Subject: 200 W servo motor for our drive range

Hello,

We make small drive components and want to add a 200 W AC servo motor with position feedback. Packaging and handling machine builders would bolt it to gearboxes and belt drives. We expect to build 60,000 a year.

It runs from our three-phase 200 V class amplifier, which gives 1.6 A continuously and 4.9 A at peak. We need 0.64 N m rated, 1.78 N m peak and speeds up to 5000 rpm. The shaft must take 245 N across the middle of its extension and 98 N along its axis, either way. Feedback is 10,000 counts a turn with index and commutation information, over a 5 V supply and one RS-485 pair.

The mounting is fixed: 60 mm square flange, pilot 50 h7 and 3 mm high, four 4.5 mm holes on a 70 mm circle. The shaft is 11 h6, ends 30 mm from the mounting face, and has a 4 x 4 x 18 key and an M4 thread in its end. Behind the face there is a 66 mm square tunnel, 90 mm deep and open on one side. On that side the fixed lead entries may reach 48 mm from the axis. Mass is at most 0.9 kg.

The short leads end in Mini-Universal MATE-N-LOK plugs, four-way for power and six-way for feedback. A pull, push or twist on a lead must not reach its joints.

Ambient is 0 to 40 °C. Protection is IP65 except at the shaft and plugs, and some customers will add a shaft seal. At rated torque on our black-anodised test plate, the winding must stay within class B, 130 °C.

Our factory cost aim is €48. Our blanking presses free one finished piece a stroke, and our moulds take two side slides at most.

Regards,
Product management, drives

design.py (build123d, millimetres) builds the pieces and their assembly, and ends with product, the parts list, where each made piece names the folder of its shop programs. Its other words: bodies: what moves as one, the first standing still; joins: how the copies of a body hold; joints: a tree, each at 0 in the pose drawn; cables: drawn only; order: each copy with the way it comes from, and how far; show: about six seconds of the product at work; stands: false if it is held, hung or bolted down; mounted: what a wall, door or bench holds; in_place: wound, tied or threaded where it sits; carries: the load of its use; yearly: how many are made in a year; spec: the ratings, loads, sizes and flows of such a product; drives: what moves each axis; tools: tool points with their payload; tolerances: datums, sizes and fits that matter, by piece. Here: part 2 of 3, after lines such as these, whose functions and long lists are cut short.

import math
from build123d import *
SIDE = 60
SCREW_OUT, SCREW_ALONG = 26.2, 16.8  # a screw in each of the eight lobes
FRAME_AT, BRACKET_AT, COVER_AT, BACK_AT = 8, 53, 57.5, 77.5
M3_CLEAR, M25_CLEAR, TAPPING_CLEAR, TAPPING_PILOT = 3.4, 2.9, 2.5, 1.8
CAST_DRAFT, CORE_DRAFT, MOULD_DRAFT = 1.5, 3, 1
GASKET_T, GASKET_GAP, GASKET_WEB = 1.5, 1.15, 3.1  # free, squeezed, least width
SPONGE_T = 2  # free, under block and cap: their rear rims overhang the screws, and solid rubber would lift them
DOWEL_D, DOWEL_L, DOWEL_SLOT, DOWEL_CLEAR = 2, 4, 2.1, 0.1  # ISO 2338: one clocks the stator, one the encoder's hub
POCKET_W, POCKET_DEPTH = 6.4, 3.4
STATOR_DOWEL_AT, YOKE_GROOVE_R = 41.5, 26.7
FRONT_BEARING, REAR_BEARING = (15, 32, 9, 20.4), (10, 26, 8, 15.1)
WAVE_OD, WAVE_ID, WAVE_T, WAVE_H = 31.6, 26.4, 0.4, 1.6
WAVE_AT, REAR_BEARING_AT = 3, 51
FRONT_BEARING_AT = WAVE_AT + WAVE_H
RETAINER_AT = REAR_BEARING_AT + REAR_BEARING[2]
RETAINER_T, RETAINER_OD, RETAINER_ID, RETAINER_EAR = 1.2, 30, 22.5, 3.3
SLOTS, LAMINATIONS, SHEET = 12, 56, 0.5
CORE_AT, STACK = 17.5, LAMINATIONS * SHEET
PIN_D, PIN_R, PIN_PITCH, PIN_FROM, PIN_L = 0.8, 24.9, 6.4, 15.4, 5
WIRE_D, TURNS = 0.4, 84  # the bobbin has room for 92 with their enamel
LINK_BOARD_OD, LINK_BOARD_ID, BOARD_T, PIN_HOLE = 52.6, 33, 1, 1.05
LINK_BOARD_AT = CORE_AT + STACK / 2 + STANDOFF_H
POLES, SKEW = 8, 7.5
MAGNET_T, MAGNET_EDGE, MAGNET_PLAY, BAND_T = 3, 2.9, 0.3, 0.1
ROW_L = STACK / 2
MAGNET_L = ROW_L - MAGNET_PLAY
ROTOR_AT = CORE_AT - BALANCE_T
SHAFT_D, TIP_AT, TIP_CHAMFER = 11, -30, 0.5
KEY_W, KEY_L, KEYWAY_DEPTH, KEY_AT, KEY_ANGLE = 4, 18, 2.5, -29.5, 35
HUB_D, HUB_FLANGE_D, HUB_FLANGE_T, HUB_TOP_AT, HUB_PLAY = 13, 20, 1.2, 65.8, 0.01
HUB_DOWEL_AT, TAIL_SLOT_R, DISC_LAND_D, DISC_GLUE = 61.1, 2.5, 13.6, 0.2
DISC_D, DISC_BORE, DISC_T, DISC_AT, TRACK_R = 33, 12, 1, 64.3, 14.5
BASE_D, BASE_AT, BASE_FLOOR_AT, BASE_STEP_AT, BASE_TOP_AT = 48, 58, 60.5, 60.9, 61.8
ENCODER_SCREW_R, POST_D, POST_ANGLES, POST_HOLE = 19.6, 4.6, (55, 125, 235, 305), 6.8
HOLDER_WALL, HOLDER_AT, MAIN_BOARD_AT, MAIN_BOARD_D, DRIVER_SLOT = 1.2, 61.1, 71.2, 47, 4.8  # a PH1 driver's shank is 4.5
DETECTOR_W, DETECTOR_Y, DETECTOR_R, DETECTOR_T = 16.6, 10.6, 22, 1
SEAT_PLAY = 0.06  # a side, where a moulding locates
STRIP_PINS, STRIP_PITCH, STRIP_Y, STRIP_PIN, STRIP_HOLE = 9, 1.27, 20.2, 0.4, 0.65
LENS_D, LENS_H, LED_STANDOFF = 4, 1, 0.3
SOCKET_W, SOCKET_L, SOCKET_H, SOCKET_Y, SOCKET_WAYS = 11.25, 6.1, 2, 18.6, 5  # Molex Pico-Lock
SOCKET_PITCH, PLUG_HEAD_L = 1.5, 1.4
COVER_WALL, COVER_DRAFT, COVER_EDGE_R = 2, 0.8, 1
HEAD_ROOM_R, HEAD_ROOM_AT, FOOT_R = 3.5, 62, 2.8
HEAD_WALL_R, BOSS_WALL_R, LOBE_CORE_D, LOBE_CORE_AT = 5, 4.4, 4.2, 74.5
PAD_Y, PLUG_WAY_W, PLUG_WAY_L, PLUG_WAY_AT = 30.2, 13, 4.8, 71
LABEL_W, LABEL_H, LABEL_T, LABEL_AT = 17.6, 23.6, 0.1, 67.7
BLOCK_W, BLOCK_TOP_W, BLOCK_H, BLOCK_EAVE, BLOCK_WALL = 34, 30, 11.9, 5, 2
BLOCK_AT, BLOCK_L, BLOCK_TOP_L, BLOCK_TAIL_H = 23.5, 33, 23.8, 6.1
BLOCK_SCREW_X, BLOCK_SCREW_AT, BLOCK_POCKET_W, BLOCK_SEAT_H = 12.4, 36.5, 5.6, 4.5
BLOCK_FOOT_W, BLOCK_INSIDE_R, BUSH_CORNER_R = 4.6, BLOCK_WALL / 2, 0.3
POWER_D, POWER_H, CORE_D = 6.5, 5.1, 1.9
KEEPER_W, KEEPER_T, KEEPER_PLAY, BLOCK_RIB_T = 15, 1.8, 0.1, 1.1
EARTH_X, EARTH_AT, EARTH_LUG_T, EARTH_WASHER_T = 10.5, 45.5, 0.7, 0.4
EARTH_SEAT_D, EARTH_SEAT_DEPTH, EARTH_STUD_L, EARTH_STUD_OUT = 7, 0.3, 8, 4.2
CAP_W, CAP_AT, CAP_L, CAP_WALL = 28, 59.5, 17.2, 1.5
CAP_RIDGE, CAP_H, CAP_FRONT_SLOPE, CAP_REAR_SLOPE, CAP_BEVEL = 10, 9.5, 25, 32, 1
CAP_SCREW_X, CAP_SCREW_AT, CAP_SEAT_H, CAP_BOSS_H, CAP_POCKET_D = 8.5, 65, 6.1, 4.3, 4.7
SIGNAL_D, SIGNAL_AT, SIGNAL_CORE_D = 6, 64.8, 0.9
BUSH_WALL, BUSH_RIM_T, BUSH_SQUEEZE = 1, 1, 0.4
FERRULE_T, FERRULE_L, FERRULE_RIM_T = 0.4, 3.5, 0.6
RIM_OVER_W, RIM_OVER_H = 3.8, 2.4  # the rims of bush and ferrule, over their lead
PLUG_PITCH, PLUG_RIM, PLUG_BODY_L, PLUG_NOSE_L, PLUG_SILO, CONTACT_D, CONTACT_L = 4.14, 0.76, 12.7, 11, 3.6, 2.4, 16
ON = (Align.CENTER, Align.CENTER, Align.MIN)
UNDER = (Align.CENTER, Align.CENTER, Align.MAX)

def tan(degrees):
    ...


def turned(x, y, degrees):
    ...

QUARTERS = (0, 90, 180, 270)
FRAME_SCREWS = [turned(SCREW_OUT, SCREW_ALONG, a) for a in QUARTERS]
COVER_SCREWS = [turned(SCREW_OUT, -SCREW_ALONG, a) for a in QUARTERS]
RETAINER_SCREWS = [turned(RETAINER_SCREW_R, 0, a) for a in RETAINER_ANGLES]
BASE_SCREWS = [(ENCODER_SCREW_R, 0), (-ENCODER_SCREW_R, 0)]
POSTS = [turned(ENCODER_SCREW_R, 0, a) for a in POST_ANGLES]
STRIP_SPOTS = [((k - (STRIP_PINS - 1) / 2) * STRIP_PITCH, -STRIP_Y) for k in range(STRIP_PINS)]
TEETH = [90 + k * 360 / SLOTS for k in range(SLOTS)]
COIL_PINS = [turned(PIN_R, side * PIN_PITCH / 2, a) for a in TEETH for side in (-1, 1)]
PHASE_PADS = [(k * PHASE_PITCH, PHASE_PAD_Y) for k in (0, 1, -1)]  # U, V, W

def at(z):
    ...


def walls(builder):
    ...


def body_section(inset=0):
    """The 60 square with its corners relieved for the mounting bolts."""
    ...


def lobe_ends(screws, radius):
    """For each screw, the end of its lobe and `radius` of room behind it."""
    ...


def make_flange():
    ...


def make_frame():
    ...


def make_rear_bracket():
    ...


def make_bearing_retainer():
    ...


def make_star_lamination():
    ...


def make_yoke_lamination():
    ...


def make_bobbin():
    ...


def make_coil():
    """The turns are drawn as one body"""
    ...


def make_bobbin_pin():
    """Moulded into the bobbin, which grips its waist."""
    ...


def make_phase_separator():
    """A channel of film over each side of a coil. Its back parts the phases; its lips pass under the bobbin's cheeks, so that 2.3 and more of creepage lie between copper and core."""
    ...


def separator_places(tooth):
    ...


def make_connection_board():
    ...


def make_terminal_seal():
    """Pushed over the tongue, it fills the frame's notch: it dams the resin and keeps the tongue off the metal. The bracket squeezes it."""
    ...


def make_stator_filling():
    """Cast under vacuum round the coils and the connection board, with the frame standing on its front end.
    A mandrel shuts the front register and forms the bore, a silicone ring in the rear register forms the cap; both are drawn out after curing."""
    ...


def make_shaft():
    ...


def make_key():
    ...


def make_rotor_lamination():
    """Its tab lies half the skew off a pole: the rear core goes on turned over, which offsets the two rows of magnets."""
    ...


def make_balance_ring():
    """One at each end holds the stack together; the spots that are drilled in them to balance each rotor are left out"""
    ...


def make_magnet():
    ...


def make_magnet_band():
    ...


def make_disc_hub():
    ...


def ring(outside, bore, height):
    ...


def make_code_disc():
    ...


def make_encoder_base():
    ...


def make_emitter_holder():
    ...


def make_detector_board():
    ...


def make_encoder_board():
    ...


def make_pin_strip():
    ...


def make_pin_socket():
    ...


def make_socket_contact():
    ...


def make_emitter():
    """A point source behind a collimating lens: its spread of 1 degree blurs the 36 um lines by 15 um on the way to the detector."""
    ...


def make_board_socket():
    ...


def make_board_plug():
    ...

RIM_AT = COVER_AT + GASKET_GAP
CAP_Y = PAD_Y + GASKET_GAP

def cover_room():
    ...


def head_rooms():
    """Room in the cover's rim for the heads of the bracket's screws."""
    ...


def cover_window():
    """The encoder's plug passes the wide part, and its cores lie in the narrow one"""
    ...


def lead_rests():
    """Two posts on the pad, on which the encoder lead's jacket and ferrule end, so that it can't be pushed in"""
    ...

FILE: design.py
def make_encoder_cover():
    with BuildPart() as cover:
        with BuildSketch(at(RIM_AT)):
            add(body_section())
        extrude(amount=BACK_AT - RIM_AT)
        draft(walls(cover), at(RIM_AT), COVER_DRAFT)
        fillet(cover.faces().sort_by(Axis.Z)[-1].edges(), COVER_EDGE_R)
        with BuildSketch(at(RIM_AT)):  # feet that limit the gasket's squeeze
            add(body_section())
            add(lobe_ends(COVER_SCREWS, FOOT_R), mode=Mode.INTERSECT)
        extrude(amount=-GASKET_GAP)
        with Locations((0, PAD_Y, RIM_AT)):  # level pad for the cap
            Box(CAP_W, 1, CAP_AT + CAP_L - RIM_AT, align=(Align.CENTER, Align.MAX, Align.MIN))
        add(cover_room(), mode=Mode.SUBTRACT)
        add(head_rooms(), mode=Mode.SUBTRACT)
        with BuildSketch(at(HEAD_ROOM_AT)):  # the lobes above them are cored
            with Locations(*[turned(SCREW_OUT - 0.4, SCREW_ALONG - 0.7, a) for a in QUARTERS]):
                Circle(LOBE_CORE_D / 2)
        extrude(amount=LOBE_CORE_AT - HEAD_ROOM_AT, taper=COVER_DRAFT, mode=Mode.SUBTRACT)
        with BuildSketch(at(BACK_AT)):
            with Locations(*COVER_SCREWS):
                Circle(3.2 / 2)
        extrude(amount=COVER_AT - BACK_AT, taper=-COVER_DRAFT, mode=Mode.SUBTRACT)
        with BuildSketch(Plane.XZ.offset(-PAD_Y)):  # bosses for the cap's screws
            with Locations((-CAP_SCREW_X, CAP_SCREW_AT), (CAP_SCREW_X, CAP_SCREW_AT)):
                Circle(POST_D / 2)
        extrude(amount=-GASKET_GAP - CAP_BOSS_H, taper=MOULD_DRAFT)
        with BuildSketch(Plane.XZ.offset(-CAP_Y - CAP_BOSS_H)):
            with Locations((-CAP_SCREW_X, CAP_SCREW_AT), (CAP_SCREW_X, CAP_SCREW_AT)):
                Circle(TAPPING_PILOT / 2)
        extrude(amount=POST_HOLE, taper=0.5, mode=Mode.SUBTRACT)
        add(cover_window(), mode=Mode.SUBTRACT)
        add(lead_rests())
    return cover.part


def cover_gasket_outline():
    with BuildSketch() as outline:
        add(body_section(0.1))
        add(lobe_ends(FRAME_SCREWS, HEAD_ROOM_R), mode=Mode.SUBTRACT)
        add(lobe_ends(COVER_SCREWS, FOOT_R + 0.2), mode=Mode.SUBTRACT)
        Circle(math.hypot(SCREW_OUT, SCREW_ALONG) - HEAD_ROOM_R - GASKET_WEB, mode=Mode.SUBTRACT)
    return outline.sketch


def block_screw_slots(width):
    """Round each of the block's screws, and from there out to the side."""
    with BuildSketch() as slots:
        with Locations(*[(side * (BLOCK_SCREW_X + 3), BLOCK_SCREW_AT - BLOCK_AT) for side in (-1, 1)]):
            SlotCenterToCenter(6, width)
    return slots.sketch


def block_gasket_outline():
    """It passes inside the block's feet, so that the screws stay outside the seal."""
    notch = BLOCK_FOOT_W + 0.4
    with BuildSketch() as outline:
        with Locations((0, BLOCK_L / 2)):
            RectangleRounded(BLOCK_W - 2 * GASKET_WEB, BLOCK_L - 2 * GASKET_WEB, 1)
        add(block_screw_slots(notch + 2 * GASKET_WEB), mode=Mode.SUBTRACT)
        opening = outline.sketch_local
        with Locations((0, BLOCK_L / 2)):
            RectangleRounded(BLOCK_W, BLOCK_L, 0.6)
        add([opening, block_screw_slots(notch)], mode=Mode.SUBTRACT)
    return outline.sketch


CAP_SCREWS = [(side * CAP_SCREW_X, CAP_SCREW_AT - CAP_AT) for side in (-1, 1)]


def cap_gasket_outline():
    """It rings the cover's two bosses as well, so that water on the screws gets no further."""
    with BuildSketch() as outline:
        with Locations((0, CAP_L / 2)):
            RectangleRounded(CAP_W, CAP_L, 0.6)
            RectangleRounded(CAP_W - 2 * GASKET_WEB, CAP_L - 2 * GASKET_WEB, 1, mode=Mode.SUBTRACT)
        with Locations(*CAP_SCREWS):
            Circle(POST_D / 2 + GASKET_WEB)
            Circle(POST_D / 2, mode=Mode.SUBTRACT)
    return outline.sketch


def gasket(outline, thickness):
    with BuildPart() as sheet:
        extrude(outline, amount=thickness, dir=(0, 0, 1))
    return sheet.part


def make_cover_gasket():
    return gasket(cover_gasket_outline(), GASKET_T)


def make_block_gasket():
    return gasket(block_gasket_outline(), SPONGE_T)


def make_cap_gasket():
    return gasket(cap_gasket_outline(), SPONGE_T)


def make_rating_label():
    with BuildPart() as label:
        with BuildSketch():
            RectangleRounded(LABEL_W, LABEL_H, 0.5)
        extrude(amount=LABEL_T)
    return label.part


# Block and cap have z up from the gasket, and y toward the rear from their front edge.
def house(front_view, side_view, wall=0):
    """What two outlines have in common; with `wall`, the room inside it."""
    with BuildPart() as solid:
        for plane, corners, mode in ((Plane.XZ, front_view, Mode.ADD), (Plane.YZ, side_view, Mode.INTERSECT)):
            with BuildSketch(plane):
                Polygon(*[(u, v or -2 * wall) for u, v in corners], align=None)
                if wall:
                    offset(amount=-wall, kind=Kind.INTERSECTION)
            extrude(amount=SIDE, both=True, mode=mode)
    return solid.part


def front_view(width, eave, top_width, height):
    side = [(width / 2, 0), (width / 2 - eave * tan(MOULD_DRAFT), eave), (top_width / 2, height)]
    return side + [(-x, z) for x, z in side[::-1]]


BLOCK_VIEWS = (front_view(BLOCK_W, BLOCK_EAVE, BLOCK_TOP_W, BLOCK_H),
               [(0, 0), (BLOCK_L, 0), (BLOCK_L - BLOCK_TAIL_H * tan(MOULD_DRAFT), BLOCK_TAIL_H), (BLOCK_TOP_L, BLOCK_H), (BLOCK_H * tan(MOULD_DRAFT), BLOCK_H)])
CAP_FRONT_H, CAP_REAR_H = CAP_H - CAP_RIDGE * tan(CAP_FRONT_SLOPE), CAP_H - (CAP_L - CAP_RIDGE) * tan(CAP_REAR_SLOPE)
CAP_VIEWS = (front_view(CAP_W, CAP_REAR_H + 0.4, CAP_W - 2 * CAP_BEVEL, CAP_H + 0.1),
             [(0, 0), (CAP_L, 0), (CAP_L - CAP_REAR_H * tan(MOULD_DRAFT), CAP_REAR_H), (CAP_RIDGE, CAP_H), (CAP_FRONT_H * tan(MOULD_DRAFT), CAP_FRONT_H)])
# Where each lead passes its wall: origin on the outer face, z outward.
POWER_EXIT = Plane(origin=(0, POWER_H * tan(MOULD_DRAFT), POWER_H), x_dir=(1, 0, 0), z_dir=(0, -1, 0))
SIGNAL_EXIT = Plane(origin=(0, SIGNAL_AT - CAP_AT, CAP_FRONT_H + (SIGNAL_AT - CAP_AT) * tan(CAP_FRONT_SLOPE)), x_dir=(1, 0, 0), z_dir=(0, *turned(0, 1, CAP_FRONT_SLOPE)))


def bush_hole(cable):
    return cable + 2 * BUSH_WALL - BUSH_SQUEEZE


def ferrule_depth(wall):
    """From the wall's outside to the end of the ferrule and of the jacket."""
    return wall + BUSH_RIM_T + FERRULE_L


def lead_rim(cable):
    """Oblong, so that it can't turn between the ribs of block or cap."""
    return RectangleRounded(cable + RIM_OVER_W, cable + RIM_OVER_H, 1, mode=Mode.PRIVATE)


KEEPER_Y = POWER_EXIT.origin.Y + BLOCK_WALL + BUSH_RIM_T + FERRULE_RIM_T
RIB_X, STOP_RIB_Y = (POWER_D + RIM_OVER_W) / 2 + 2 * KEEPER_PLAY, KEEPER_Y + KEEPER_T + KEEPER_PLAY


def stop_ribs(out):
    """Behind the lead keeper, from beside the ferrule to `out` from the middle."""
    with BuildSketch() as ribs:
        with Locations(*[(side * (RIB_X + out) / 2, STOP_RIB_Y + BLOCK_RIB_T / 2) for side in (-1, 1)]):
            Rectangle(out - RIB_X, BLOCK_RIB_T)
    return ribs.sketch


def block_room():
    with BuildPart() as room:
        deep = BLOCK_WALL + BLOCK_INSIDE_R  # drawn smaller and then grown, which rounds its corners
        add(house(*BLOCK_VIEWS, deep))
        with BuildSketch(at(-deep)):  # the screws' bosses
            add(block_screw_slots(BLOCK_POCKET_W + 2.6 + 2 * BLOCK_INSIDE_R))
        extrude(amount=BLOCK_H + deep, taper=-MOULD_DRAFT, mode=Mode.SUBTRACT)
        offset(amount=BLOCK_INSIDE_R)
        with BuildPart() as seat:  # a smaller radius over the bush's rim, where the two ribs brace the corner
            add(house(*BLOCK_VIEWS, BLOCK_WALL))
            fillet(seat.edges().group_by(Axis.Z)[-1].sort_by(Axis.Y)[0], BUSH_CORNER_R)
            Box(2 * RIB_X + BLOCK_RIB_T, 2 * (KEEPER_Y - KEEPER_PLAY), SIDE, mode=Mode.INTERSECT)
        with BuildSketch(at(-0.5)):  # ribs beside the ferrule's rim and behind its keeper
            with Locations(*[(side * (RIB_X + BLOCK_RIB_T / 2), KEEPER_Y - KEEPER_PLAY) for side in (-1, 1)]):
                Rectangle(BLOCK_RIB_T, KEEPER_Y, align=(Align.CENTER, Align.MAX))
            add(stop_ribs(BLOCK_W / 2))
        extrude(amount=BLOCK_H, taper=-MOULD_DRAFT / 2, mode=Mode.SUBTRACT)
    return room.part


def make_lead_block():
    y = BLOCK_SCREW_AT - BLOCK_AT
    with BuildPart() as block:
        add(house(*BLOCK_VIEWS))
        fillet([e for e in block.edges() if e.center().Z > 1], 0.6)
        add(block_room(), mode=Mode.SUBTRACT)
        with BuildSketch():  # feet that take the screws' force and limit the gasket's squeeze
            add(block_screw_slots(BLOCK_FOOT_W))
            Rectangle(BLOCK_W, 2 * BLOCK_L, mode=Mode.INTERSECT)
            add(stop_ribs(BLOCK_W / 2 - GASKET_WEB - 0.4))  # these keep the gasket from tipping the block forward
        extrude(amount=-GASKET_GAP)
        with BuildSketch(at(BLOCK_SEAT_H)):  # screw pockets, open to the side
            add(block_screw_slots(BLOCK_POCKET_W))
        extrude(amount=BLOCK_H, taper=-MOULD_DRAFT, mode=Mode.SUBTRACT)
        with Locations((-BLOCK_SCREW_X, y), (BLOCK_SCREW_X, y)):
            Cone(M25_CLEAR / 2, M25_CLEAR / 2 + 0.06, BLOCK_SEAT_H, align=ON, mode=Mode.SUBTRACT)
            Cylinder(M25_CLEAR / 2, GASKET_GAP, align=UNDER, mode=Mode.SUBTRACT)
        with Locations(POWER_EXIT):
            Cylinder(bush_hole(POWER_D) / 2, 2 * BLOCK_WALL + 1, mode=Mode.SUBTRACT)
    return block.part


def make_lead_keeper():
    """Slid up over the power ferrule between its rim and the block's ribs, and shut in by the frame: it takes a push on the lead."""
    low, high = KEEPER_PLAY - GASKET_GAP - POWER_H, BLOCK_H - BLOCK_WALL - POWER_H - KEEPER_PLAY
    with BuildPart() as keeper:
        with BuildSketch():
            with Locations((0, (low + high) / 2)):
                RectangleRounded(KEEPER_W, high - low, 1)
            with Locations((0, high / 2)):
                SlotCenterToCenter(high, POWER_D + 2 * (FERRULE_T + KEEPER_PLAY), rotation=90, mode=Mode.SUBTRACT)
        extrude(amount=-KEEPER_T, taper=MOULD_DRAFT)
    return keeper.part


def cap_room():
    with BuildPart() as room:
        add(house(*CAP_VIEWS, CAP_WALL))
        with BuildSketch(at(-CAP_WALL)):  # sleeves that stand on the gasket round the cover's bosses, and key the ferrule's rim
            with Locations(*[(x + math.copysign(2, x), y - 2) for x, y in CAP_SCREWS]):
                RectangleRounded(CAP_POCKET_D + 6.1, CAP_POCKET_D + 6.1, 1.5)
        extrude(amount=CAP_H + CAP_WALL, taper=-MOULD_DRAFT, mode=Mode.SUBTRACT)
    return room.part


def cap_sockets():
    """The cover's bosses bottom in these, which limits the gasket's squeeze"""
    with BuildPart() as sockets:
        with BuildSketch():
            with Locations(*CAP_SCREWS):
                Circle(POST_D / 2 + 2 * SEAT_PLAY)
        extrude(amount=CAP_BOSS_H, taper=MOULD_DRAFT)
    return sockets.solids()


def make_lead_cap():
    with BuildPart() as cap:
        add(house(*CAP_VIEWS))
        fillet([e for e in cap.edges() if e.center().Z > 1], 0.6)
        add([cap_room(), *cap_sockets()], mode=Mode.SUBTRACT)
        with BuildSketch(at(CAP_SEAT_H)):
            with Locations(*CAP_SCREWS):
                Circle(CAP_POCKET_D / 2)
        extrude(amount=CAP_H, taper=-MOULD_DRAFT, mode=Mode.SUBTRACT)
        with Locations(*CAP_SCREWS):
            Hole(TAPPING_CLEAR / 2)
        with Locations(SIGNAL_EXIT):
            Cylinder(bush_hole(SIGNAL_D) / 2, 2 * CAP_WALL + 0.6, mode=Mode.SUBTRACT)
    return cap.part


def bush(cable, wall):
    """A rubber sleeve in the wall, with a rim that is shut in between the wall and the ferrule."""
    d = cable + 2 * BUSH_WALL
    with BuildPart() as sleeve:
        Cylinder(d / 2, wall, align=UNDER)
        with BuildSketch(at(-wall)):
            add(lead_rim(cable))
        extrude(amount=-BUSH_RIM_T)
        Hole(cable / 2)
    return sleeve.part


def make_power_bush():
    return bush(POWER_D, BLOCK_WALL)


def make_signal_bush():
    return bush(SIGNAL_D, CAP_WALL)


# ---------------------------------------------------------------- standard parts

def make_bearing_inner(size):
    bore, _, width, inner = size
    with BuildPart() as inner_ring:
        add(ring(inner, bore, width))
        chamfer(inner_ring.edges().filter_by(GeomType.CIRCLE).group_by(SortBy.RADIUS)[0], 0.3)
    return inner_ring.part


def make_bearing_outer(size):
    """The outer ring, with balls, cage and seals as one body"""
    _, outside, width, inner = size
    land = outside - (inner - size[0])
    with BuildPart() as outer_ring:
        add(ring(outside, inner + 0.1, width))
        chamfer(outer_ring.edges().filter_by(GeomType.CIRCLE).group_by(SortBy.RADIUS)[-1], 0.3)
        with Locations((0, 0, 0), (0, 0, width)):
            Cylinder(land / 2, 0.6, mode=Mode.SUBTRACT)
    return outer_ring.part


def wave_edge(radius):
    turns, wave = [math.radians(10 * i) for i in range(36)], (WAVE_H - WAVE_T) / 2
    return Edge.make_spline([(radius * math.cos(a), radius * math.sin(a), wave + wave * math.cos(3 * a)) for a in turns], periodic=True)


def make_wave_washer():
    with BuildPart() as washer:
        extrude(Face.make_surface_from_curves(wave_edge(WAVE_ID / 2), wave_edge(WAVE_OD / 2)), amount=WAVE_T, dir=(0, 0, 1))
    return washer.part


def make_cap_screw(d=3, length=10, head=5.5, key=2.5):
    with BuildPart() as screw:
        Cylinder(head / 2, d, align=ON)
        Cylinder(d / 2, length, align=UNDER)
        circles = screw.edges().filter_by(GeomType.CIRCLE).sort_by(Axis.Z)
        chamfer([circles[0], circles[-1]], 0.3)
        with BuildSketch(at(d)):
            RegularPolygon(key / 2, 6, major_radius=False)
        extrude(amount=-0.55 * d, mode=Mode.SUBTRACT)
    return screw.part


def make_pan_screw(d, length, pointed=False):
    head, high = {2.2: (4.2, 1.8), 2.5: (5, 2.1), 3: (5.6, 2.4)}[d]
    point, tip = (0.8 * d, 0.2) if pointed else (0.12 * d, 0.38 * d)
    with BuildPart() as screw:
        with BuildSketch(Plane.XZ) as half:
            Polygon((0, -length), (tip, -length), (d / 2, point - length), (d / 2, 0), (head / 2, 0), (head / 2, high), (0, high), align=None)
            fillet(half.vertices().group_by(Axis.Y)[-1].sort_by(Axis.X)[-1], 0.55 * high)
        revolve(axis=Axis.Z)
        with BuildSketch(at(high)):
            Rectangle(0.5 * head, 0.12 * head)
            Rectangle(0.12 * head, 0.5 * head)
        extrude(amount=-0.6 * high, mode=Mode.SUBTRACT)
    return screw.part


def make_dowel():
    with BuildPart() as dowel:
        Cylinder(DOWEL_D / 2, DOWEL_L, align=ON)
        chamfer(dowel.edges().filter_by(GeomType.CIRCLE), 0.2)
    return dowel.part


def make_earth_stud():
    with BuildPart() as stud:
        Cylinder(3 / 2, EARTH_STUD_L, align=UNDER)
        chamfer(stud.edges().sort_by(Axis.Z)[0], 0.35)
        with BuildSketch():
            RegularPolygon(1.5 / 2, 6, major_radius=False)
        extrude(amount=-2, mode=Mode.SUBTRACT)
    return stud.part


def make_earth_nut():
    with BuildPart() as nut:
        with BuildSketch():
            RegularPolygon(5.5 / 2, 6, major_radius=False)
            Circle(3 / 2, mode=Mode.SUBTRACT)
        extrude(amount=2.4)
    return nut.part


LUG_BARREL_D, LUG_BARREL_FROM, LUG_BARREL_L = 3, 4.8, 4.5


def make_earth_lug():
    with BuildPart() as lug:
        with BuildSketch():
            Circle(5.4 / 2)
            Rectangle(LUG_BARREL_FROM + 1, 2.6, align=(Align.MIN, Align.CENTER))
            Circle(3.2 / 2, mode=Mode.SUBTRACT)
        extrude(amount=EARTH_LUG_T)
        with BuildSketch(Plane.YZ.offset(LUG_BARREL_FROM)):
            with Locations((0, LUG_BARREL_D / 2)):
                Circle(LUG_BARREL_D / 2)
                Circle(CORE_D / 2, mode=Mode.SUBTRACT)
        extrude(amount=LUG_BARREL_L)
    return lug.part


def make_earth_washer():
    with BuildPart() as washer:
        with BuildSketch():
            Circle(6 / 2)
            Circle(3.2 / 2, mode=Mode.SUBTRACT)
            with PolarLocations(6 / 2, 9):
                Rectangle(1.4, 0.4, mode=Mode.SUBTRACT)
        extrude(amount=EARTH_WASHER_T)
    return washer.part


def make_ferrule(cable):
    """Crimped on the jacket; its rim is wider than the hole in the wall, and takes a pull or twist on the lead."""
    with BuildPart() as ferrule:
        Cylinder(cable / 2 + FERRULE_T, FERRULE_L, align=ON)
        with BuildSketch(at(FERRULE_L)):
            add(lead_rim(cable))
        extrude(amount=-FERRULE_RIM_T)
        Hole(cable / 2)
    return ferrule.part


def plug_ways(columns):
    return [((k - (columns - 1) / 2) * PLUG_PITCH, row * PLUG_PITCH / 2) for row in (1, -1) for k in range(columns)]


PLUG_H = 2 * (PLUG_PITCH + PLUG_RIM)


def make_plug(columns):
    """Two rows of silos on a body with a latch; the wires enter at z = 0."""
    with BuildPart() as plug:
        with BuildSketch():
            RectangleRounded(columns * PLUG_PITCH + 2 * PLUG_RIM, PLUG_H, 0.6)
        extrude(amount=PLUG_BODY_L)
        with BuildSketch(at(PLUG_BODY_L)):
            with Locations(*plug_ways(columns)[1:]):
                RectangleRounded(PLUG_SILO, PLUG_SILO, 0.3)
            with Locations(plug_ways(columns)[0]):  # the round silo keys the plug
                Circle(PLUG_SILO / 2)
        extrude(amount=PLUG_NOSE_L)
        with BuildSketch(Plane.YZ):  # latch
            top = PLUG_H / 2
            Polygon((top, 10), (top + 1.6, 10), (top + 1.6, 6), (top + 2.6, 6), (top + 2.6, 19), (top + 0.6, 17.5), (top + 1.6, 17), (top + 1.6, 12), (top, 12), align=None)
        extrude(amount=1.8, both=True)
        with Locations(*plug_ways(columns)):
            Hole(CONTACT_D / 2)
    return plug.part


def make_contact():
    with BuildPart() as contact:
        Cylinder(CONTACT_D / 2 + 0.01, CONTACT_L / 2, align=ON)
        Cylinder(0.7, CONTACT_L, align=ON)
        fillet(contact.edges().sort_by(Axis.Z)[-1], 0.5)
        Cylinder(CORE_D / 2, 3, align=ON, mode=Mode.SUBTRACT)
    return contact.part


# ---------------------------------------------------------------- places

MOTOR = Plane(origin=(0, 0, SIDE / 2), x_dir=(-1, 0, 0), z_dir=(0, 1, 0)).location
ROTOR = MOTOR * Rot(0, 0, -KEY_ANGLE)
STATOR = MOTOR * Pos(0, 0, CORE_AT + STACK / 2)
BLOCK = Pos(0, BLOCK_AT, SIDE + GASKET_GAP)
CAP = Pos(0, CAP_AT, SIDE / 2 + CAP_Y)
SQUEEZED, SPONGE_SQUEEZED = (Pos(0, 0, -(GASKET_GAP + t) / 2) for t in (GASKET_T, SPONGE_T))  # a gasket under the piece that presses it
POWER_BUSH, SIGNAL_BUSH = BLOCK * POWER_EXIT.location, CAP * SIGNAL_EXIT.location
EARTH = Pos(EARTH_X, EARTH_AT, SIDE - EARTH_SEAT_DEPTH) * Rot(0, 0, 180)
EARTH_LUG = EARTH * Pos(0, 0, EARTH_WASHER_T)
SOCKET = MOTOR * Pos(0, SOCKET_Y, MAIN_BOARD_AT + BOARD_T)
LABEL = Pos(SIDE / 2 - (LABEL_AT - RIM_AT) * tan(COVER_DRAFT), LABEL_AT, SIDE / 2) * Rot(0, 0, COVER_DRAFT) * Plane.YZ.location
POWER_PLUG = Plane(origin=(-58, 82, PLUG_H / 2), x_dir=(-1, 0, 0), z_dir=(0, 1, 0)).location
SIGNAL_PLUG = Plane(origin=(-79, 60, PLUG_H / 2), x_dir=(-1, 0, 0), z_dir=(0, 1, 0)).location
ROWS = [ROTOR * Pos(0, 0, CORE_AT + row * ROW_L) * Rot(0, 0, (row - 0.5) * SKEW) for row in (0, 1)]
CONTACT_FROM = 4

if __name__ == "__main__":
    star, yoke, rotor_lamination = make_star_lamination(), make_yoke_lamination(), make_rotor_lamination()
    bobbin, coil, pin, separator = make_bobbin(), make_coil(), make_bobbin_pin(), make_phase_separator()
    magnet, band, balance_ring, contact = make_magnet(), make_magnet_band(), make_balance_ring(), make_contact()
    cap_screw, cover_screw, block_screw = make_cap_screw(), make_pan_screw(3, 25), make_pan_screw(2.5, 10)
    short_screw, tapping_screw = make_pan_screw(2.5, 5), make_pan_screw(2.2, 8, pointed=True)
    dowel, earth_washer, socket_contact = make_dowel(), make_earth_washer(), make_socket_contact()
    assembly = Compound(children=[
        MOTOR * make_frame(),  # Frame-1
        MOTOR * make_flange(),  # Flange-1
        MOTOR * make_rear_bracket(),  # Rear bracket-1
        *[MOTOR * Pos(x, y, POCKET_DEPTH) * Rot(180, 0, 0) * cap_screw for x, y in FRAME_SCREWS],  # Frame screw, thread lock
        *[MOTOR * Pos(x, y, COVER_AT) * cap_screw for x, y in FRAME_SCREWS],  # Frame screw, thread lock
        *[MOTOR * Pos(0, 0, CORE_AT + k * SHEET) * star for k in range(LAMINATIONS)],  # Stator star lamination
        *[MOTOR * Pos(0, 0, CORE_AT + k * SHEET) * yoke for k in range(LAMINATIONS)],  # Stator yoke lamination
        *[STATOR * Rot(0, 0, tooth) * bobbin for tooth in TEETH],  # Bobbin
        *[STATOR * Rot(0, 0, tooth) * coil for tooth in TEETH],  # Stator coil
        *[STATOR * Pos(x, y, PIN_FROM) * pin for x, y in COIL_PINS],  # Bobbin pin
        *[STATOR * place * separator for tooth in TEETH for place in separator_places(tooth)],  # Phase separator
        STATOR * make_stator_filling(),  # Stator filling-1
        MOTOR * Pos(0, 0, LINK_BOARD_AT) * make_connection_board(),  # Connection board-1
        MOTOR * make_terminal_seal(),  # Terminal seal-1
        MOTOR * Pos(0, YOKE_GROOVE_R + DOWEL_CLEAR, STATOR_DOWEL_AT) * Rot(-90, 0, 0) * dowel,  # Dowel pin-1
        ROTOR * make_shaft(),  # Shaft-1
        ROTOR * Pos(0, SHAFT_D / 2 - KEYWAY_DEPTH, KEY_AT) * make_key(),  # Key-1
        *[row * Pos(0, 0, (k + over) * SHEET) * Rot(0, 180 * over, 0) * rotor_lamination for over, row in enumerate(ROWS) for k in range(LAMINATIONS // 2)],  # Rotor lamination
        *[row * Pos(0, 0, MAGNET_PLAY / 2) * Rot(0, 0, k * 360 / POLES) * magnet for row in ROWS for k in range(POLES)],  # Rotor magnet
        *[row * Pos(0, 0, MAGNET_PLAY / 2) * band for row in ROWS],  # Magnet band
        *[ROTOR * Pos(0, 0, station) * balance_ring for station in (ROTOR_AT, CORE_AT + STACK)],  # Balance ring
        MOTOR * Pos(0, 0, WAVE_AT) * make_wave_washer(),  # Wave washer-1
        MOTOR * Pos(0, 0, FRONT_BEARING_AT) * make_bearing_inner(FRONT_BEARING),  # Front bearing inner ring-1
        MOTOR * Pos(0, 0, FRONT_BEARING_AT) * make_bearing_outer(FRONT_BEARING),  # Front bearing outer ring-1
        MOTOR * Pos(0, 0, REAR_BEARING_AT) * make_bearing_inner(REAR_BEARING),  # Rear bearing inner ring-1
        MOTOR * Pos(0, 0, REAR_BEARING_AT) * make_bearing_outer(REAR_BEARING),  # Rear bearing outer ring-1
        MOTOR * Pos(0, 0, RETAINER_AT) * make_bearing_retainer(),  # Bearing retainer-1
        *[MOTOR * Pos(x, y, RETAINER_AT + RETAINER_T) * short_screw for x, y in RETAINER_SCREWS],  # Retainer screw, thread lock
        MOTOR * make_encoder_base(),  # Encoder base-1
        *[MOTOR * Pos(x, y, BASE_STEP_AT) * short_screw for x, y in BASE_SCREWS],  # Base screw, thread lock
        MOTOR * Pos(0, 0, BASE_TOP_AT) * make_detector_board(),  # Detector board-1
        MOTOR * Pos(0, -STRIP_Y, BASE_TOP_AT + DETECTOR_T) * make_pin_strip(),  # Pin strip-1
        ROTOR * make_disc_hub(),  # Disc hub-1
        ROTOR * Pos(0, TAIL_SLOT_R + DOWEL_CLEAR, HUB_DOWEL_AT) * Rot(-90, 0, 0) * dowel,  # Dowel pin-2
        ROTOR * Pos(0, 0, DISC_AT) * make_code_disc(),  # Encoder disc-1
        ROTOR * Pos(0, 0, HUB_TOP_AT) * cap_screw,  # Hub screw, thread lock-1
        MOTOR * make_emitter_holder(),  # Emitter holder-1
        MOTOR * Pos(0, -TRACK_R, MAIN_BOARD_AT - LED_STANDOFF) * make_emitter(),  # Emitter-1
        MOTOR * Pos(0, -STRIP_Y, MAIN_BOARD_AT) * make_pin_socket(),  # Pin socket-1
        *[MOTOR * Pos(x, y, MAIN_BOARD_AT) * socket_contact for x, y in STRIP_SPOTS],  # Socket contact
        MOTOR * Pos(0, 0, MAIN_BOARD_AT) * make_encoder_board(),  # Encoder board-1
        *[MOTOR * Pos(x, y, MAIN_BOARD_AT + BOARD_T) * tapping_screw for x, y in POSTS],  # Board screw
        SOCKET * make_board_socket(),  # Board socket-1
        SOCKET * make_board_plug(),  # Board plug-1
        MOTOR * Pos(0, 0, RIM_AT) * SQUEEZED * make_cover_gasket(),  # Cover gasket-1
        MOTOR * make_encoder_cover(),  # Encoder cover-1
        *[MOTOR * Pos(x, y, BACK_AT) * cover_screw for x, y in COVER_SCREWS],  # Cover screw, thread lock
        LABEL * make_rating_label(),  # Rating label-1
        CAP * SPONGE_SQUEEZED * make_cap_gasket(),  # Cap gasket-1
        CAP * make_lead_cap(),  # Lead cap-1
        *[CAP * Pos(x, y, CAP_SEAT_H) * tapping_screw for x, y in CAP_SCREWS],  # Cap screw
        SIGNAL_BUSH * make_signal_bush(),  # Signal bush-1
        SIGNAL_BUSH * Pos(0, 0, -ferrule_depth(CAP_WALL)) * make_ferrule(SIGNAL_D),  # Signal ferrule-1
        BLOCK * SPONGE_SQUEEZED * make_block_gasket(),  # Block gasket-1
        BLOCK * make_lead_block(),  # Lead block-1
        *[BLOCK * Pos(x, BLOCK_SCREW_AT - BLOCK_AT, BLOCK_SEAT_H) * block_screw for x in (-BLOCK_SCREW_X, BLOCK_SCREW_X)],  # Block screw, thread lock
        POWER_BUSH * make_power_bush(),  # Power bush-1
        POWER_BUSH * Pos(0, 0, -ferrule_depth(BLOCK_WALL)) * make_ferrule(POWER_D),  # Power ferrule-1
        POWER_BUSH * Pos(0, 0, POWER_EXIT.origin.Y - KEEPER_Y) * make_lead_keeper(),  # Lead keeper-1
        EARTH * Pos(0, 0, EARTH_STUD_OUT) * make_earth_stud(),  # Earth stud, thread lock-1
        *[place * earth_washer for place in (EARTH, EARTH_LUG * Pos(0, 0, EARTH_LUG_T))],  # Earth lock washer
        EARTH_LUG * make_earth_lug(),  # Earth lug-1
        EARTH_LUG * Pos(0, 0, EARTH_LUG_T + EARTH_WASHER_T) * make_earth_nut(),  # Earth nut-1
        POWER_PLUG * make_plug(2),  # Power plug-1
        SIGNAL_PLUG * make_plug(3),  # Encoder plug-1
        *[POWER_PLUG * Pos(x, y, CONTACT_FROM) * contact for x, y in plug_ways(2)],  # Plug contact
        *[SIGNAL_PLUG * Pos(x, y, CONTACT_FROM) * contact for x, y in plug_ways(3)[:SOCKET_WAYS]],  # Plug contact
    ])

# ---------------------------------------------------------------- leads

def spot(place, x=0, y=0, z=0):
    return (place * Pos(x, y, z)).position


def lead(d, finish, points, start, end):
    """A cable through these points, which leaves and arrives in the given directions."""
    points = [Vector(p) for p in points]
    ways = [Vector(start), *(((b - a).normalized() + (c - b).normalized()) for a, b, c in zip(points, points[1:], points[2:])), Vector(end)]
    return {"d": d, "finish": finish, "through": [["stator", list(p), list(w.normalized())] for p, w in zip(points, ways)]}


FORWARD, REARWARD, UP, DOWN = [0, -1, 0], [0, 1, 0], [0, 0, 1], [0, 0, -1]
POWER_RUN = [(0, 8, 66.8), (-3, -3.5, 68.6), (-9, -14.5, 67.4), (-20, -21, 59.9), (-33, -24, 46.4), (-44, -21.4, 30.7), (-51, -15, 16.4), (-55.5, -4.5, 7), (-58, 10, 3.3), (-59, 26, 5.6), (-58.5, 37, 6)]
SIGNAL_RUN = [(0, 58, 75), (-1, 44, 80.7), (-4, 26, 82.8), (-10, 8, 80), (-20, -8.5, 71.2), (-35, -20, 58), (-50, -27.5, 42.6), (-63, -26, 25.7), (-72, -12, 14.2), (-77, 7, 8.6), (-78.5, 19, 7)]
POWER_END, SIGNAL_END = spot(POWER_BUSH, z=-ferrule_depth(BLOCK_WALL) - 0.5), spot(SIGNAL_BUSH, z=0.1 - ferrule_depth(CAP_WALL))  # where the jackets end inside
SIGNAL_OUT = SIGNAL_EXIT.z_dir
POWER_SLEEVE = [POWER_RUN[-1], spot(POWER_PLUG, y=0.3, z=-31), spot(POWER_PLUG, z=-22)]
SIGNAL_SLEEVE = [SIGNAL_RUN[-1], spot(SIGNAL_PLUG, y=0.8, z=-23.5), spot(SIGNAL_PLUG, z=-10)]
CORE_FINISH = ["#c0202a plastic", "white plastic", "black plastic", "#2f9a3a plastic"]  # U, V, W, earth
SIGNAL_FINISH = ["white plastic", "black plastic", "#5aa0dc plastic", "#6a3a9a plastic", "black plastic"]  # 5 V, 0 V, data pair, shield
SIGNAL_WAYS = [pin - 3 for pin in (4, 3, 1, 2, 5)]  # their pins in the board's socket, counted from the middle one
# The encoder's cores make one turn between the dust ring and the cover's top: this slack lets the cover stand 40 off while the plug is mated.
LOOP_X, LOOP_AT, LOOP_L, LOOP_Z = 9.5, 66.8, 11, 56
LOOP_LAY = {-2: (-0.9, 0.4), -1: (-0.45, -0.4), 0: (0, 0.4), 1: (0.45, -0.4), 2: (0.9, 0.4)}  # each core's place in the bundle: outward and up


def service_loop(way):
    out, up = LOOP_LAY[way]
    turn = [((LOOP_X + out) * x, LOOP_AT + (LOOP_L / 2 + out) * y, LOOP_Z + up) for x, y in (turned(1, 0, a) for a in (30, 0, -45, -90, -135, -180, -215))]
    plug = spot(SOCKET, -way * SOCKET_PITCH, SOCKET_L / 2 + PLUG_HEAD_L, SOCKET_H / 2)
    return [spot(SIGNAL_BUSH, way * 0.45, up, -ferrule_depth(CAP_WALL)), (0.5 + way * 0.45, PLUG_WAY_AT - 1, SIDE - 1.2), *turn, (plug.X - 3, plug.Y, LOOP_Z + up + 0.3), plug]


CABLES = [
    lead(POWER_D, "black rubber", [POWER_END, spot(POWER_BUSH, z=-2), spot(POWER_BUSH, z=2), *POWER_RUN], FORWARD, REARWARD),
    lead(SIGNAL_D, "black rubber", [SIGNAL_END, spot(SIGNAL_BUSH, z=-3), spot(SIGNAL_BUSH), *SIGNAL_RUN], SIGNAL_OUT, (-0.05, 1, -0.1)),
    # shrink sleeves, over the jacket's end and then over the cores, drawn as short solid leads
    *[lead(d, "black rubber", ends, REARWARD, REARWARD) for d, ends in ((POWER_D + 1, POWER_SLEEVE[:2]), (POWER_D - 1.2, POWER_SLEEVE[1:]), (SIGNAL_D + 1, SIGNAL_SLEEVE[:2]), (SIGNAL_D - 1.6, SIGNAL_SLEEVE[1:]))],
    # cores into the plugs
    *[lead(CORE_D, finish, [spot(POWER_PLUG, 0.4 * x, 0.4 * y, -22), spot(POWER_PLUG, x, y, -2), spot(POWER_PLUG, x, y, CONTACT_FROM + 2)], REARWARD, REARWARD) for finish, (x, y) in zip(CORE_FINISH, plug_ways(2))],
    lead(CORE_D + 0.8, "#e8b020 plastic", [spot(POWER_PLUG, k * plug_ways(2)[1][0], k * plug_ways(2)[1][1], z) for k, z in ((0.55, -16), (0.75, -11))], REARWARD, REARWARD),  # marker sleeve
    *[lead(SIGNAL_CORE_D, finish, [spot(SIGNAL_PLUG, 0.25 * x, 0.25 * y, -10), spot(SIGNAL_PLUG, x, y, 0), spot(SIGNAL_PLUG, x, y, CONTACT_FROM + 2)], REARWARD, REARWARD) for finish, (x, y) in zip(SIGNAL_FINISH, plug_ways(3))],
    # phases into the connection board's tongue; the earth core, which is the longest, into its lug
    *[lead(CORE_D, finish, [POWER_END + Vector(-0.3 * x, 0, 0 if x else 1.4), (-0.7 * x, BLOCK_SCREW_AT + 3, POWER_END.Z + 1.5), spot(MOTOR, x, y, LINK_BOARD_AT)], REARWARD, REARWARD) for finish, (x, y) in zip(CORE_FINISH, PHASE_PADS)],
    lead(CORE_D, CORE_FINISH[3], [POWER_END + Vector(0, 0, -1.4), (-2.8, BLOCK_SCREW_AT, SIDE + 3.4), (-4.4, EARTH_AT - 4.5, SIDE + 2.2), *[spot(EARTH_LUG, x, 0, LUG_BARREL_D / 2) for x in (LUG_BARREL_FROM + LUG_BARREL_L, LUG_BARREL_FROM + 1.5)]], REARWARD, (1, 0, 0)),
    # encoder cores into the board's plug
    *[lead(SIGNAL_CORE_D, finish, service_loop(way), -SIGNAL_OUT, DOWN) for finish, way in zip(SIGNAL_FINISH, SIGNAL_WAYS)],
]


# ---------------------------------------------------------------- product

def copies(name, last, first=1):
    return [f"{name}-{k}" for k in range(first, last + 1)]


def put(names, way, travel):
    return {"put": [names] if isinstance(names, str) else names, "from": list(way), "travel": travel}


def outward(place, degrees):
    return list(spot(place, *turned(1, 0, degrees)) - spot(place))


def made(folder, material, finish, **more):
    return {"folder": folder, "material": material, "finish": finish, **more}


def bought(name, material, finish, grams, **more):
    return {"bought": name, "material": material, "finish": finish, "grams": grams, **more}


def fit(d, station, size, **more):
    """The tolerance of a diameter on the motor's axis."""
    return {"at": [d / 2, 0, station], "size": size, **more}


STARS, YOKES, CORES = (copies(f"{kind} lamination", LAMINATIONS) for kind in ("Stator star", "Stator yoke", "Rotor"))
MAGNETS, RINGS, SEPARATORS = copies("Rotor magnet", 2 * POLES), copies("Balance ring", 2), copies("Phase separator", 2 * SLOTS)
HOUSING_BLACK = "#262628 plastic"
PIN_SOCKET, SOCKET_CONTACTS = "pin header, female 1x9, 1.27 mm pitch, 4.3 mm high, 125 C", copies("Socket contact", STRIP_PINS)
MOTOR_BEARING = "ball bearing {} 2RZ C3, urea grease for 150 C"
FRONT_SEAT_AT, REAR_SEAT_AT = FRONT_BEARING_AT + FRONT_BEARING[2] / 2, REAR_BEARING_AT + REAR_BEARING[2] / 2
DOWEL_K7 = [-0.01, 0]  # grips a dowel of m6
PUNCHED_BORE, PUNCHED_RIM, PUNCHED_TOOTH, PUNCHED_NOTCH = [-0.03, 0.03], [-0.04, 0.04], 0.035, 0.04  # what a well-kept blanking die holds

product = {
    "name": "AC servo motor 200 W, 60 mm flange, with incremental encoder",
    "yearly": 60000,
    "pieces": {
        "Frame": made("frame", "aluminium 6063-T6", "satin aluminium"),
        "Flange": made("flange", "aluminium A380", "aluminium"),
        "Rear bracket": made("rear_bracket", "aluminium A380", "aluminium"),
        "Shaft": made("shaft", "steel C45", "bright steel"),
        "Stator star lamination": made("star_lamination", "electrical steel M400-50A", "grey steel"),
        "Stator yoke lamination": made("yoke_lamination", "electrical steel M400-50A", "grey steel"),
        "Rotor lamination": made("rotor_lamination", "electrical steel M400-50A", "grey steel"),
        "Balance ring": made("balance_ring", "aluminium 6061-T6", "aluminium"),
        "Bobbin": made("bobbin", "PPS-GF40", "#e8e2cf plastic"),
        "Phase separator": made("phase_separator", "PET", "white plastic", set=True),
        "Connection board": made("connection_board", "FR4", "green plastic"),
        "Terminal seal": made("terminal_seal", "rubber FKM", "black rubber"),
        "Bearing retainer": made("bearing_retainer", "structural steel S355", "zinc steel"),
        "Disc hub": made("disc_hub", "aluminium 6061-T6", "aluminium"),
        "Encoder base": made("encoder_base", "PPS-GF40", "black plastic"),
        "Emitter holder": made("emitter_holder", "PBT-GF30", "black plastic"),
        "Detector board": made("detector_board", "FR4", "green plastic"),
        "Encoder board": made("encoder_board", "FR4", "green plastic"),
        "Encoder cover": made("encoder_cover", "PBT-GF30 V0", HOUSING_BLACK),
        "Lead block": made("lead_block", "PBT-GF30 V0", HOUSING_BLACK),
        "Lead keeper": made("lead_keeper", "PBT-GF30 V0", HOUSING_BLACK),
        "Lead cap": made("lead_cap", "PBT-GF30 V0", HOUSING_BLACK),
        "Cover gasket": made("cover_gasket", "rubber FKM", "black rubber"),
        "Block gasket": made("block_gasket", "foam", "black rubber"),  # firm closed-cell silicone sponge for 200 C
        "Cap gasket": made("cap_gasket", "foam", "black rubber"),  # the same closed-cell silicone sponge
        "Power bush": made("power_bush", "rubber FKM", "black rubber"),
        "Signal bush": made("signal_bush", "rubber FKM", "black rubber"),
        "Rating label": made("rating_label", "PET", "#c9cace plastic"),
        "Stator coil": bought(f"enamelled copper winding wire {WIRE_D} mm, grade 1, class F, {TURNS} turns", "copper", "copper", 7.4),
        "Bobbin pin": bought("tinned terminal pin 0.8 x 5, waisted for moulding in", "brass C260", "tin", 0.02),
        "Stator filling": bought("epoxy resin for vacuum potting, class F", "epoxy resin", "clear", 13),
        "Rotor magnet": bought(f"neodymium arc magnet N45SH, {MAGNET_L} long", "neodymium", "nickel", 2.73),
        "Magnet band": bought("glass-fibre banding tape with epoxy", "glass fibre", "#c9b26b plastic", 0.35),
        "Key": bought("parallel key DIN6885 AB 4 x 4 x 18, steel C45", "steel C45", "bright steel", 2.2),
        "Front bearing inner ring": bought(MOTOR_BEARING.format(6002), "bearing steel 100Cr6", "bright steel", 10.5),
        "Front bearing outer ring": bought(MOTOR_BEARING.format(6002), "bearing steel 100Cr6", "blackened steel", 19.5),
        "Rear bearing inner ring": bought(MOTOR_BEARING.format(6000), "bearing steel 100Cr6", "bright steel", 6.3),
        "Rear bearing outer ring": bought(MOTOR_BEARING.format(6000), "bearing steel 100Cr6", "bright steel", 12.7),
        "Wave washer": bought("wave spring washer for bearing 6201, 31.6 x 26.4 x 0.4, 50 N", "spring steel", "bright steel", 0.744, flexible=True),
        "Encoder disc": bought("glass code disc 33 x 12 x 1, 2500 lines, index and commutation tracks", "glass", "clear", 1.9),
        "Emitter": bought("infrared point-source LED for encoders, TO-46 with collimating glass lens, 850 nm, 50 mA, 125 C, leads clipped", "glass", "clear", 0.3),
        "Pin strip": bought("board stacking pin strip 1 x 9, 1.27 mm pitch, 125 C", "brass C260", "black plastic", 0.2),
        "Pin socket": bought(PIN_SOCKET, "PBT-GF30", "black plastic", 0.12),
        "Socket contact": bought(PIN_SOCKET, "phosphor bronze", "tin", 0.02),
        "Board socket": bought("Molex Pico-Lock socket 504050-0591, 5 ways, 105 C", "PA6-GF30", "black plastic", 0.15),
        "Board plug": bought("Molex Pico-Lock plug 504051-0501 with contacts, 5 ways, 105 C", "PA6-GF30", "black plastic", 0.15),
        "Power plug": bought("Mini-Universal MATE-N-LOK plug 172167-1, 4 ways, 600 V 9 A", "PA6", "#eeeedc plastic", 1.4),
        "Encoder plug": bought("Mini-Universal MATE-N-LOK plug 172168-1, 6 ways", "PA6", "#eeeedc plastic", 2),
        "Plug contact": bought("Mini-Universal MATE-N-LOK crimp pin contact", "brass C260", "tin", 0.15),
        "Earth lug": bought("bare ring terminal 0.75 mm2, M3", "copper", "tin", 0.3),
        "Earth lock washer": bought("serrated lock washer DIN6798 A 3.2", "spring steel", "zinc steel", 0.05),
        "Power ferrule": bought("flanged crimp ferrule, cable clamp for 6.5 mm", "brass C260", "brass", 0.5),
        "Signal ferrule": bought("flanged crimp ferrule, cable clamp for 6 mm", "brass C260", "brass", 0.5),
        "Frame screw, thread lock": {"bought": "ISO4762 M3x10", "finish": "blackened steel"},
        "Hub screw, thread lock": {"bought": "ISO4762 M3x10", "finish": "blackened steel"},
        "Cover screw, thread lock": {"bought": "ISO7045 M3x25", "finish": "blackened steel"},
        "Block screw, thread lock": {"bought": "ISO7045 M2.5x10", "finish": "blackened steel"},
        "Retainer screw, thread lock": {"bought": "ISO7045 M2.5x5"},
        "Base screw, thread lock": {"bought": "ISO7045 M2.5x5"},
        "Earth stud, thread lock": {"bought": "ISO4026 M3x8"},
        "Earth nut": {"bought": "ISO4032 M3"},
        "Dowel pin": {"bought": "ISO2338 2x4"},
        "Board screw": {"bought": "TAPPING 2.2x8"},
        "Cap screw": {"bought": "TAPPING 2.2x8"},
    },
    "bodies": {
        "stator": ["Frame-1"],
        "rotor": ["Shaft-1", "Key-1", *CORES, *MAGNETS, *copies("Magnet band", 2), *RINGS, "Front bearing inner ring-1", "Rear bearing inner ring-1", "Disc hub-1", "Dowel pin-2", "Encoder disc-1", "Hub screw, thread lock-1"],
    },
    "joins": [
        *[[a, b, "glue"] for stack in (STARS, YOKES, CORES) for a, b in zip(stack, stack[1:])],  # bonding varnish
        *[[a, b, "glue"] for a, b in zip(STARS, YOKES)],  # epoxy on the tooth tips
        *[[a, "Frame-1", "press"] for a in YOKES],  # shrunk in
        *[[a, "Shaft-1", "press"] for a in CORES + RINGS],
        *[[f"Stator coil-{k}", f"Bobbin-{k}", "linked"] for k in range(1, SLOTS + 1)],  # wound on
        *[[f"Bobbin pin-{k}", other, how] for k in range(1, 2 * SLOTS + 1)
          for other, how in ((f"Bobbin-{(k + 1) // 2}", "overmould"), (f"Stator coil-{(k + 1) // 2}", "solder"), ("Connection board-1", "solder"))],
        *[["Stator filling-1", a, "glue"] for a in ("Frame-1", "Connection board-1", *copies("Bobbin", SLOTS), *SEPARATORS)],
        *[[a, b, "glue"] for k, a in enumerate(MAGNETS) for b in (CORES[k // POLES * LAMINATIONS // 2 + LAMINATIONS // 4], f"Magnet band-{k // POLES + 1}")],
        ["Key-1", "Shaft-1", "press"],
        ["Dowel pin-1", "Frame-1", "press"],
        ["Dowel pin-2", "Disc hub-1", "press"],
        ["Front bearing inner ring-1", "Shaft-1", "press"],
        ["Rear bearing inner ring-1", "Shaft-1", "press"],
        ["Encoder disc-1", "Disc hub-1", "glue"],  # elastic, as the hub grows more than the glass
        ["Detector board-1", "Encoder base-1", "glue"],
        ["Pin strip-1", "Detector board-1", "solder"],
        *[[a, "Encoder board-1", "solder"] for a in SOCKET_CONTACTS],
        *[["Pin strip-1", a, "press"] for a in SOCKET_CONTACTS],  # their springs are drawn as a tight fit
        ["Emitter-1", "Encoder board-1", "solder"],
        ["Board socket-1", "Encoder board-1", "solder"],
        ["Board plug-1", "Board socket-1", "press"],  # its latches are drawn as a tight fit
        ["Rating label-1", "Encoder cover-1", "glue"],
        ["Terminal seal-1", "Connection board-1", "press"],
        ["Power bush-1", "Lead block-1", "press"],
        ["Signal bush-1", "Lead cap-1", "press"],
        *[[f"Plug contact-{k}", "Power plug-1" if k <= 4 else "Encoder plug-1", "press"] for k in range(1, 10)],  # each latches by its lances, drawn as a tight fit
        # Liquid sealant closes the frame's two end faces and is not drawn
    ],
    "joints": [{"name": "shaft", "type": "hinge", "on": "stator", "moves": "rotor", "at": [0, 0, SIDE / 2], "axis": REARWARD}],
    "drives": [{"joint": "shaft", "by": ["Stator coil-1", "Rotor magnet-1"], "rated": 0.64, "peak": 1.78, "speed": 5000 * 6, "brake": False}],
    "tools": [{"on": "Shaft-1", "at": [0, TIP_AT / 2, SIDE / 2], "payload_kg": 25}],  # the motor has no payload: this is its rated radial load of 245 N
    # Motor rail: three phases from the amplifier, 200 V class, 1.6 A rated and 4.9 A peak, by the power plug (9 A) and lead (0.75 mm2)
    #   to the connection board and its twelve coils in star; the earth core ends on a stud of its own, on a bare seat of the frame.
    # Encoder rail: 5 V, 0.1 A from the amplifier, by the encoder plug and lead to the encoder board, and through the pin strip
    #   to the detector board, whose chip regulates the emitter's current; position returns on the RS-485 pair.
    # There is no brake, fan or stop button: the machine's stop opens the contactor ahead of the amplifier,
    #   and fuse and overload protection are the amplifier's, as the motor never hangs on the mains.
    "cables": CABLES,
    "order": [
        *[{"group": f"winding {k}", "steps": [  # a bobbin is not pushed on but moulded over its two pins
            {"put": copies("Bobbin pin", 2 * k, 2 * k - 1)}, put(f"Bobbin-{k}", FORWARD, 8), {"put": [f"Stator coil-{k}"], "in_place": "wound"},
            *[put(a, outward(MOTOR, TEETH[k - 1] + side), 4) for a, side in zip(SEPARATORS[2 * k - 2:2 * k], (90, -90))]]} for k in range(1, SLOTS + 1)],
        *[{"group": name, "steps": [{"put": stack[:1]}, *[put(a, REARWARD, 5) for a in stack[1:]]]}
          for name, stack in (("star", STARS), ("yoke", YOKES), ("front core", CORES[:LAMINATIONS // 2]), ("rear core", CORES[LAMINATIONS // 2:]))],
        {"group": "stator", "steps": [
            {"put": ["@star"]},
            *[put(f"@winding {k + 1}", outward(MOTOR, tooth), 14) for k, tooth in enumerate(TEETH)],
            put("@yoke", FORWARD, 36),  # over a tapered guide, its groove behind the first tooth; a mandrel and a ring keep bore and rim concentric while the epoxy cures
            put("Connection board-1", REARWARD, 6)]},
        {"group": "rear end", "steps": [
            {"put": ["Rear bracket-1"]}, put(["Rear bearing inner ring-1", "Rear bearing outer ring-1"], REARWARD, 12),
            put("Bearing retainer-1", REARWARD, 5), put(copies("Retainer screw, thread lock", 3), REARWARD, 10)]},
        {"group": "rotor", "steps": [
            {"put": ["Shaft-1"]}, *[put(a, REARWARD, 50) for a in (RINGS[0], "@front core", "@rear core", RINGS[1])],
            *[put(a, outward(ROWS[k // POLES], k * 360 / POLES), 8) for k, a in enumerate(MAGNETS)],
            *[{"put": [a], "in_place": "wound"} for a in copies("Magnet band", 2)],
            put(["Front bearing inner ring-1", "Front bearing outer ring-1"], FORWARD, 48)]},  # pressed on its inner ring, with the shaft's rear shoulder on the anvil
        {"group": "framed stator", "steps": [
            {"put": ["Frame-1"]},
            put("Dowel pin-1", UP, 6),
            put("@stator", REARWARD, 45),  # into the frame at 200 C, guided by the dowel; it has no lead yet
            put("Terminal seal-1", UP, 12),
            put("Earth stud, thread lock-1", UP, 10),  # it shuts its hole before the resin comes
            {"put": ["Stator filling-1"], "in_place": "poured"}]},
        # The motor is built up round its rotor, so that the shaft itself stands in the press's nest and no ball takes a pressing force.
        {"put": ["@rotor"]},
        put("Wave washer-1", FORWARD, 38),
        put("Flange-1", FORWARD, 46),
        put("@framed stator", REARWARD, 60),  # on guides, against the magnets' pull
        put(copies("Frame screw, thread lock", 4), FORWARD, 16),
        put("@rear end", REARWARD, 16),  # a sleeve presses on the inner ring
        put(copies("Frame screw, thread lock", 8, 5), REARWARD, 14),
        {"group": "detector", "steps": [{"put": ["Detector board-1"]}, put("Pin strip-1", REARWARD, 4)]},
        put("Encoder base-1", REARWARD, 8),
        put(copies("Base screw, thread lock", 2), REARWARD, 18),
        put("@detector", REARWARD, 12),
        {"group": "disc", "steps": [{"put": ["Disc hub-1"]}, put("Dowel pin-2", outward(ROTOR, 90), 6),
                                    put("Encoder disc-1", REARWARD, 4)]},  # centred optically and glued with its index over the dowel
        put("@disc", REARWARD, 16),
        put("Hub screw, thread lock-1", REARWARD, 18),
        put("Emitter holder-1", REARWARD, 14),
        {"group": "encoder board", "steps": [{"put": ["Encoder board-1"]}, put("Emitter-1", FORWARD, 4), put(["Pin socket-1", *SOCKET_CONTACTS], FORWARD, 4),
                                             put("Board socket-1", REARWARD, 4)]},
        put("@encoder board", REARWARD, 10),
        put(copies("Board screw", 4), REARWARD, 10),
        # Dowels and tabs bring the commutation tracks within 2.5 degrees. The shaft is now driven, the base is turned
        # until track U meets the voltage of winding U, and its screws are tightened through the board's slots.
        put("Cover gasket-1", REARWARD, 20),
        put("Board plug-1", UP, 8),  # its lead already passes cap, gasket and cover, which is held aside
        put("Encoder cover-1", REARWARD, 22),
        put(copies("Cover screw, thread lock", 4), REARWARD, 28),
        {"group": "cap", "steps": [{"put": ["Lead cap-1"]}, put("Signal bush-1", -SIGNAL_OUT, 12), put("Signal ferrule-1", -SIGNAL_OUT, 12)]},
        put("Cap gasket-1", UP, 8),
        put("@cap", UP, 10),
        put(copies("Cap screw", 2), UP, 12),
        put("Block gasket-1", UP, 5),
        # The power lead comes with its ferrule crimped on and the block slid back along it: its phases are soldered
        # into the tongue and its lug is fixed in the open. Then the block is slid home, lifted for the keeper, and lowered.
        *[put(a, UP, 8) for a in ("Earth lock washer-1", "Earth lug-1", "Earth lock washer-2", "Earth nut-1")],
        {"group": "block", "steps": [{"put": ["Lead block-1"]}, *[{"put": [a], "path": [[0, 4, 0], [0, 0, -14]]} for a in ("Power bush-1", "Power ferrule-1")], put("Lead keeper-1", DOWN, 14)]},
        put("@block", UP, 12),
        put(copies("Block screw, thread lock", 2), UP, 20),
        put(["Power plug-1", "Encoder plug-1"], UP, 20),
        put(copies("Plug contact", 9), FORWARD, 22),
        put("Key-1", outward(ROTOR, 90), 6),
        put("Rating label-1", [1, 0, 0], 5),
    ],
    "show": [{"move": {"shaft": 90}, "seconds": 0.8}, {"move": {"shaft": 180}, "seconds": 0.8}, {"move": {"shaft": 1260}, "seconds": 2.4, "steady": True}, {"move": {"shaft": 0}, "seconds": 2}],
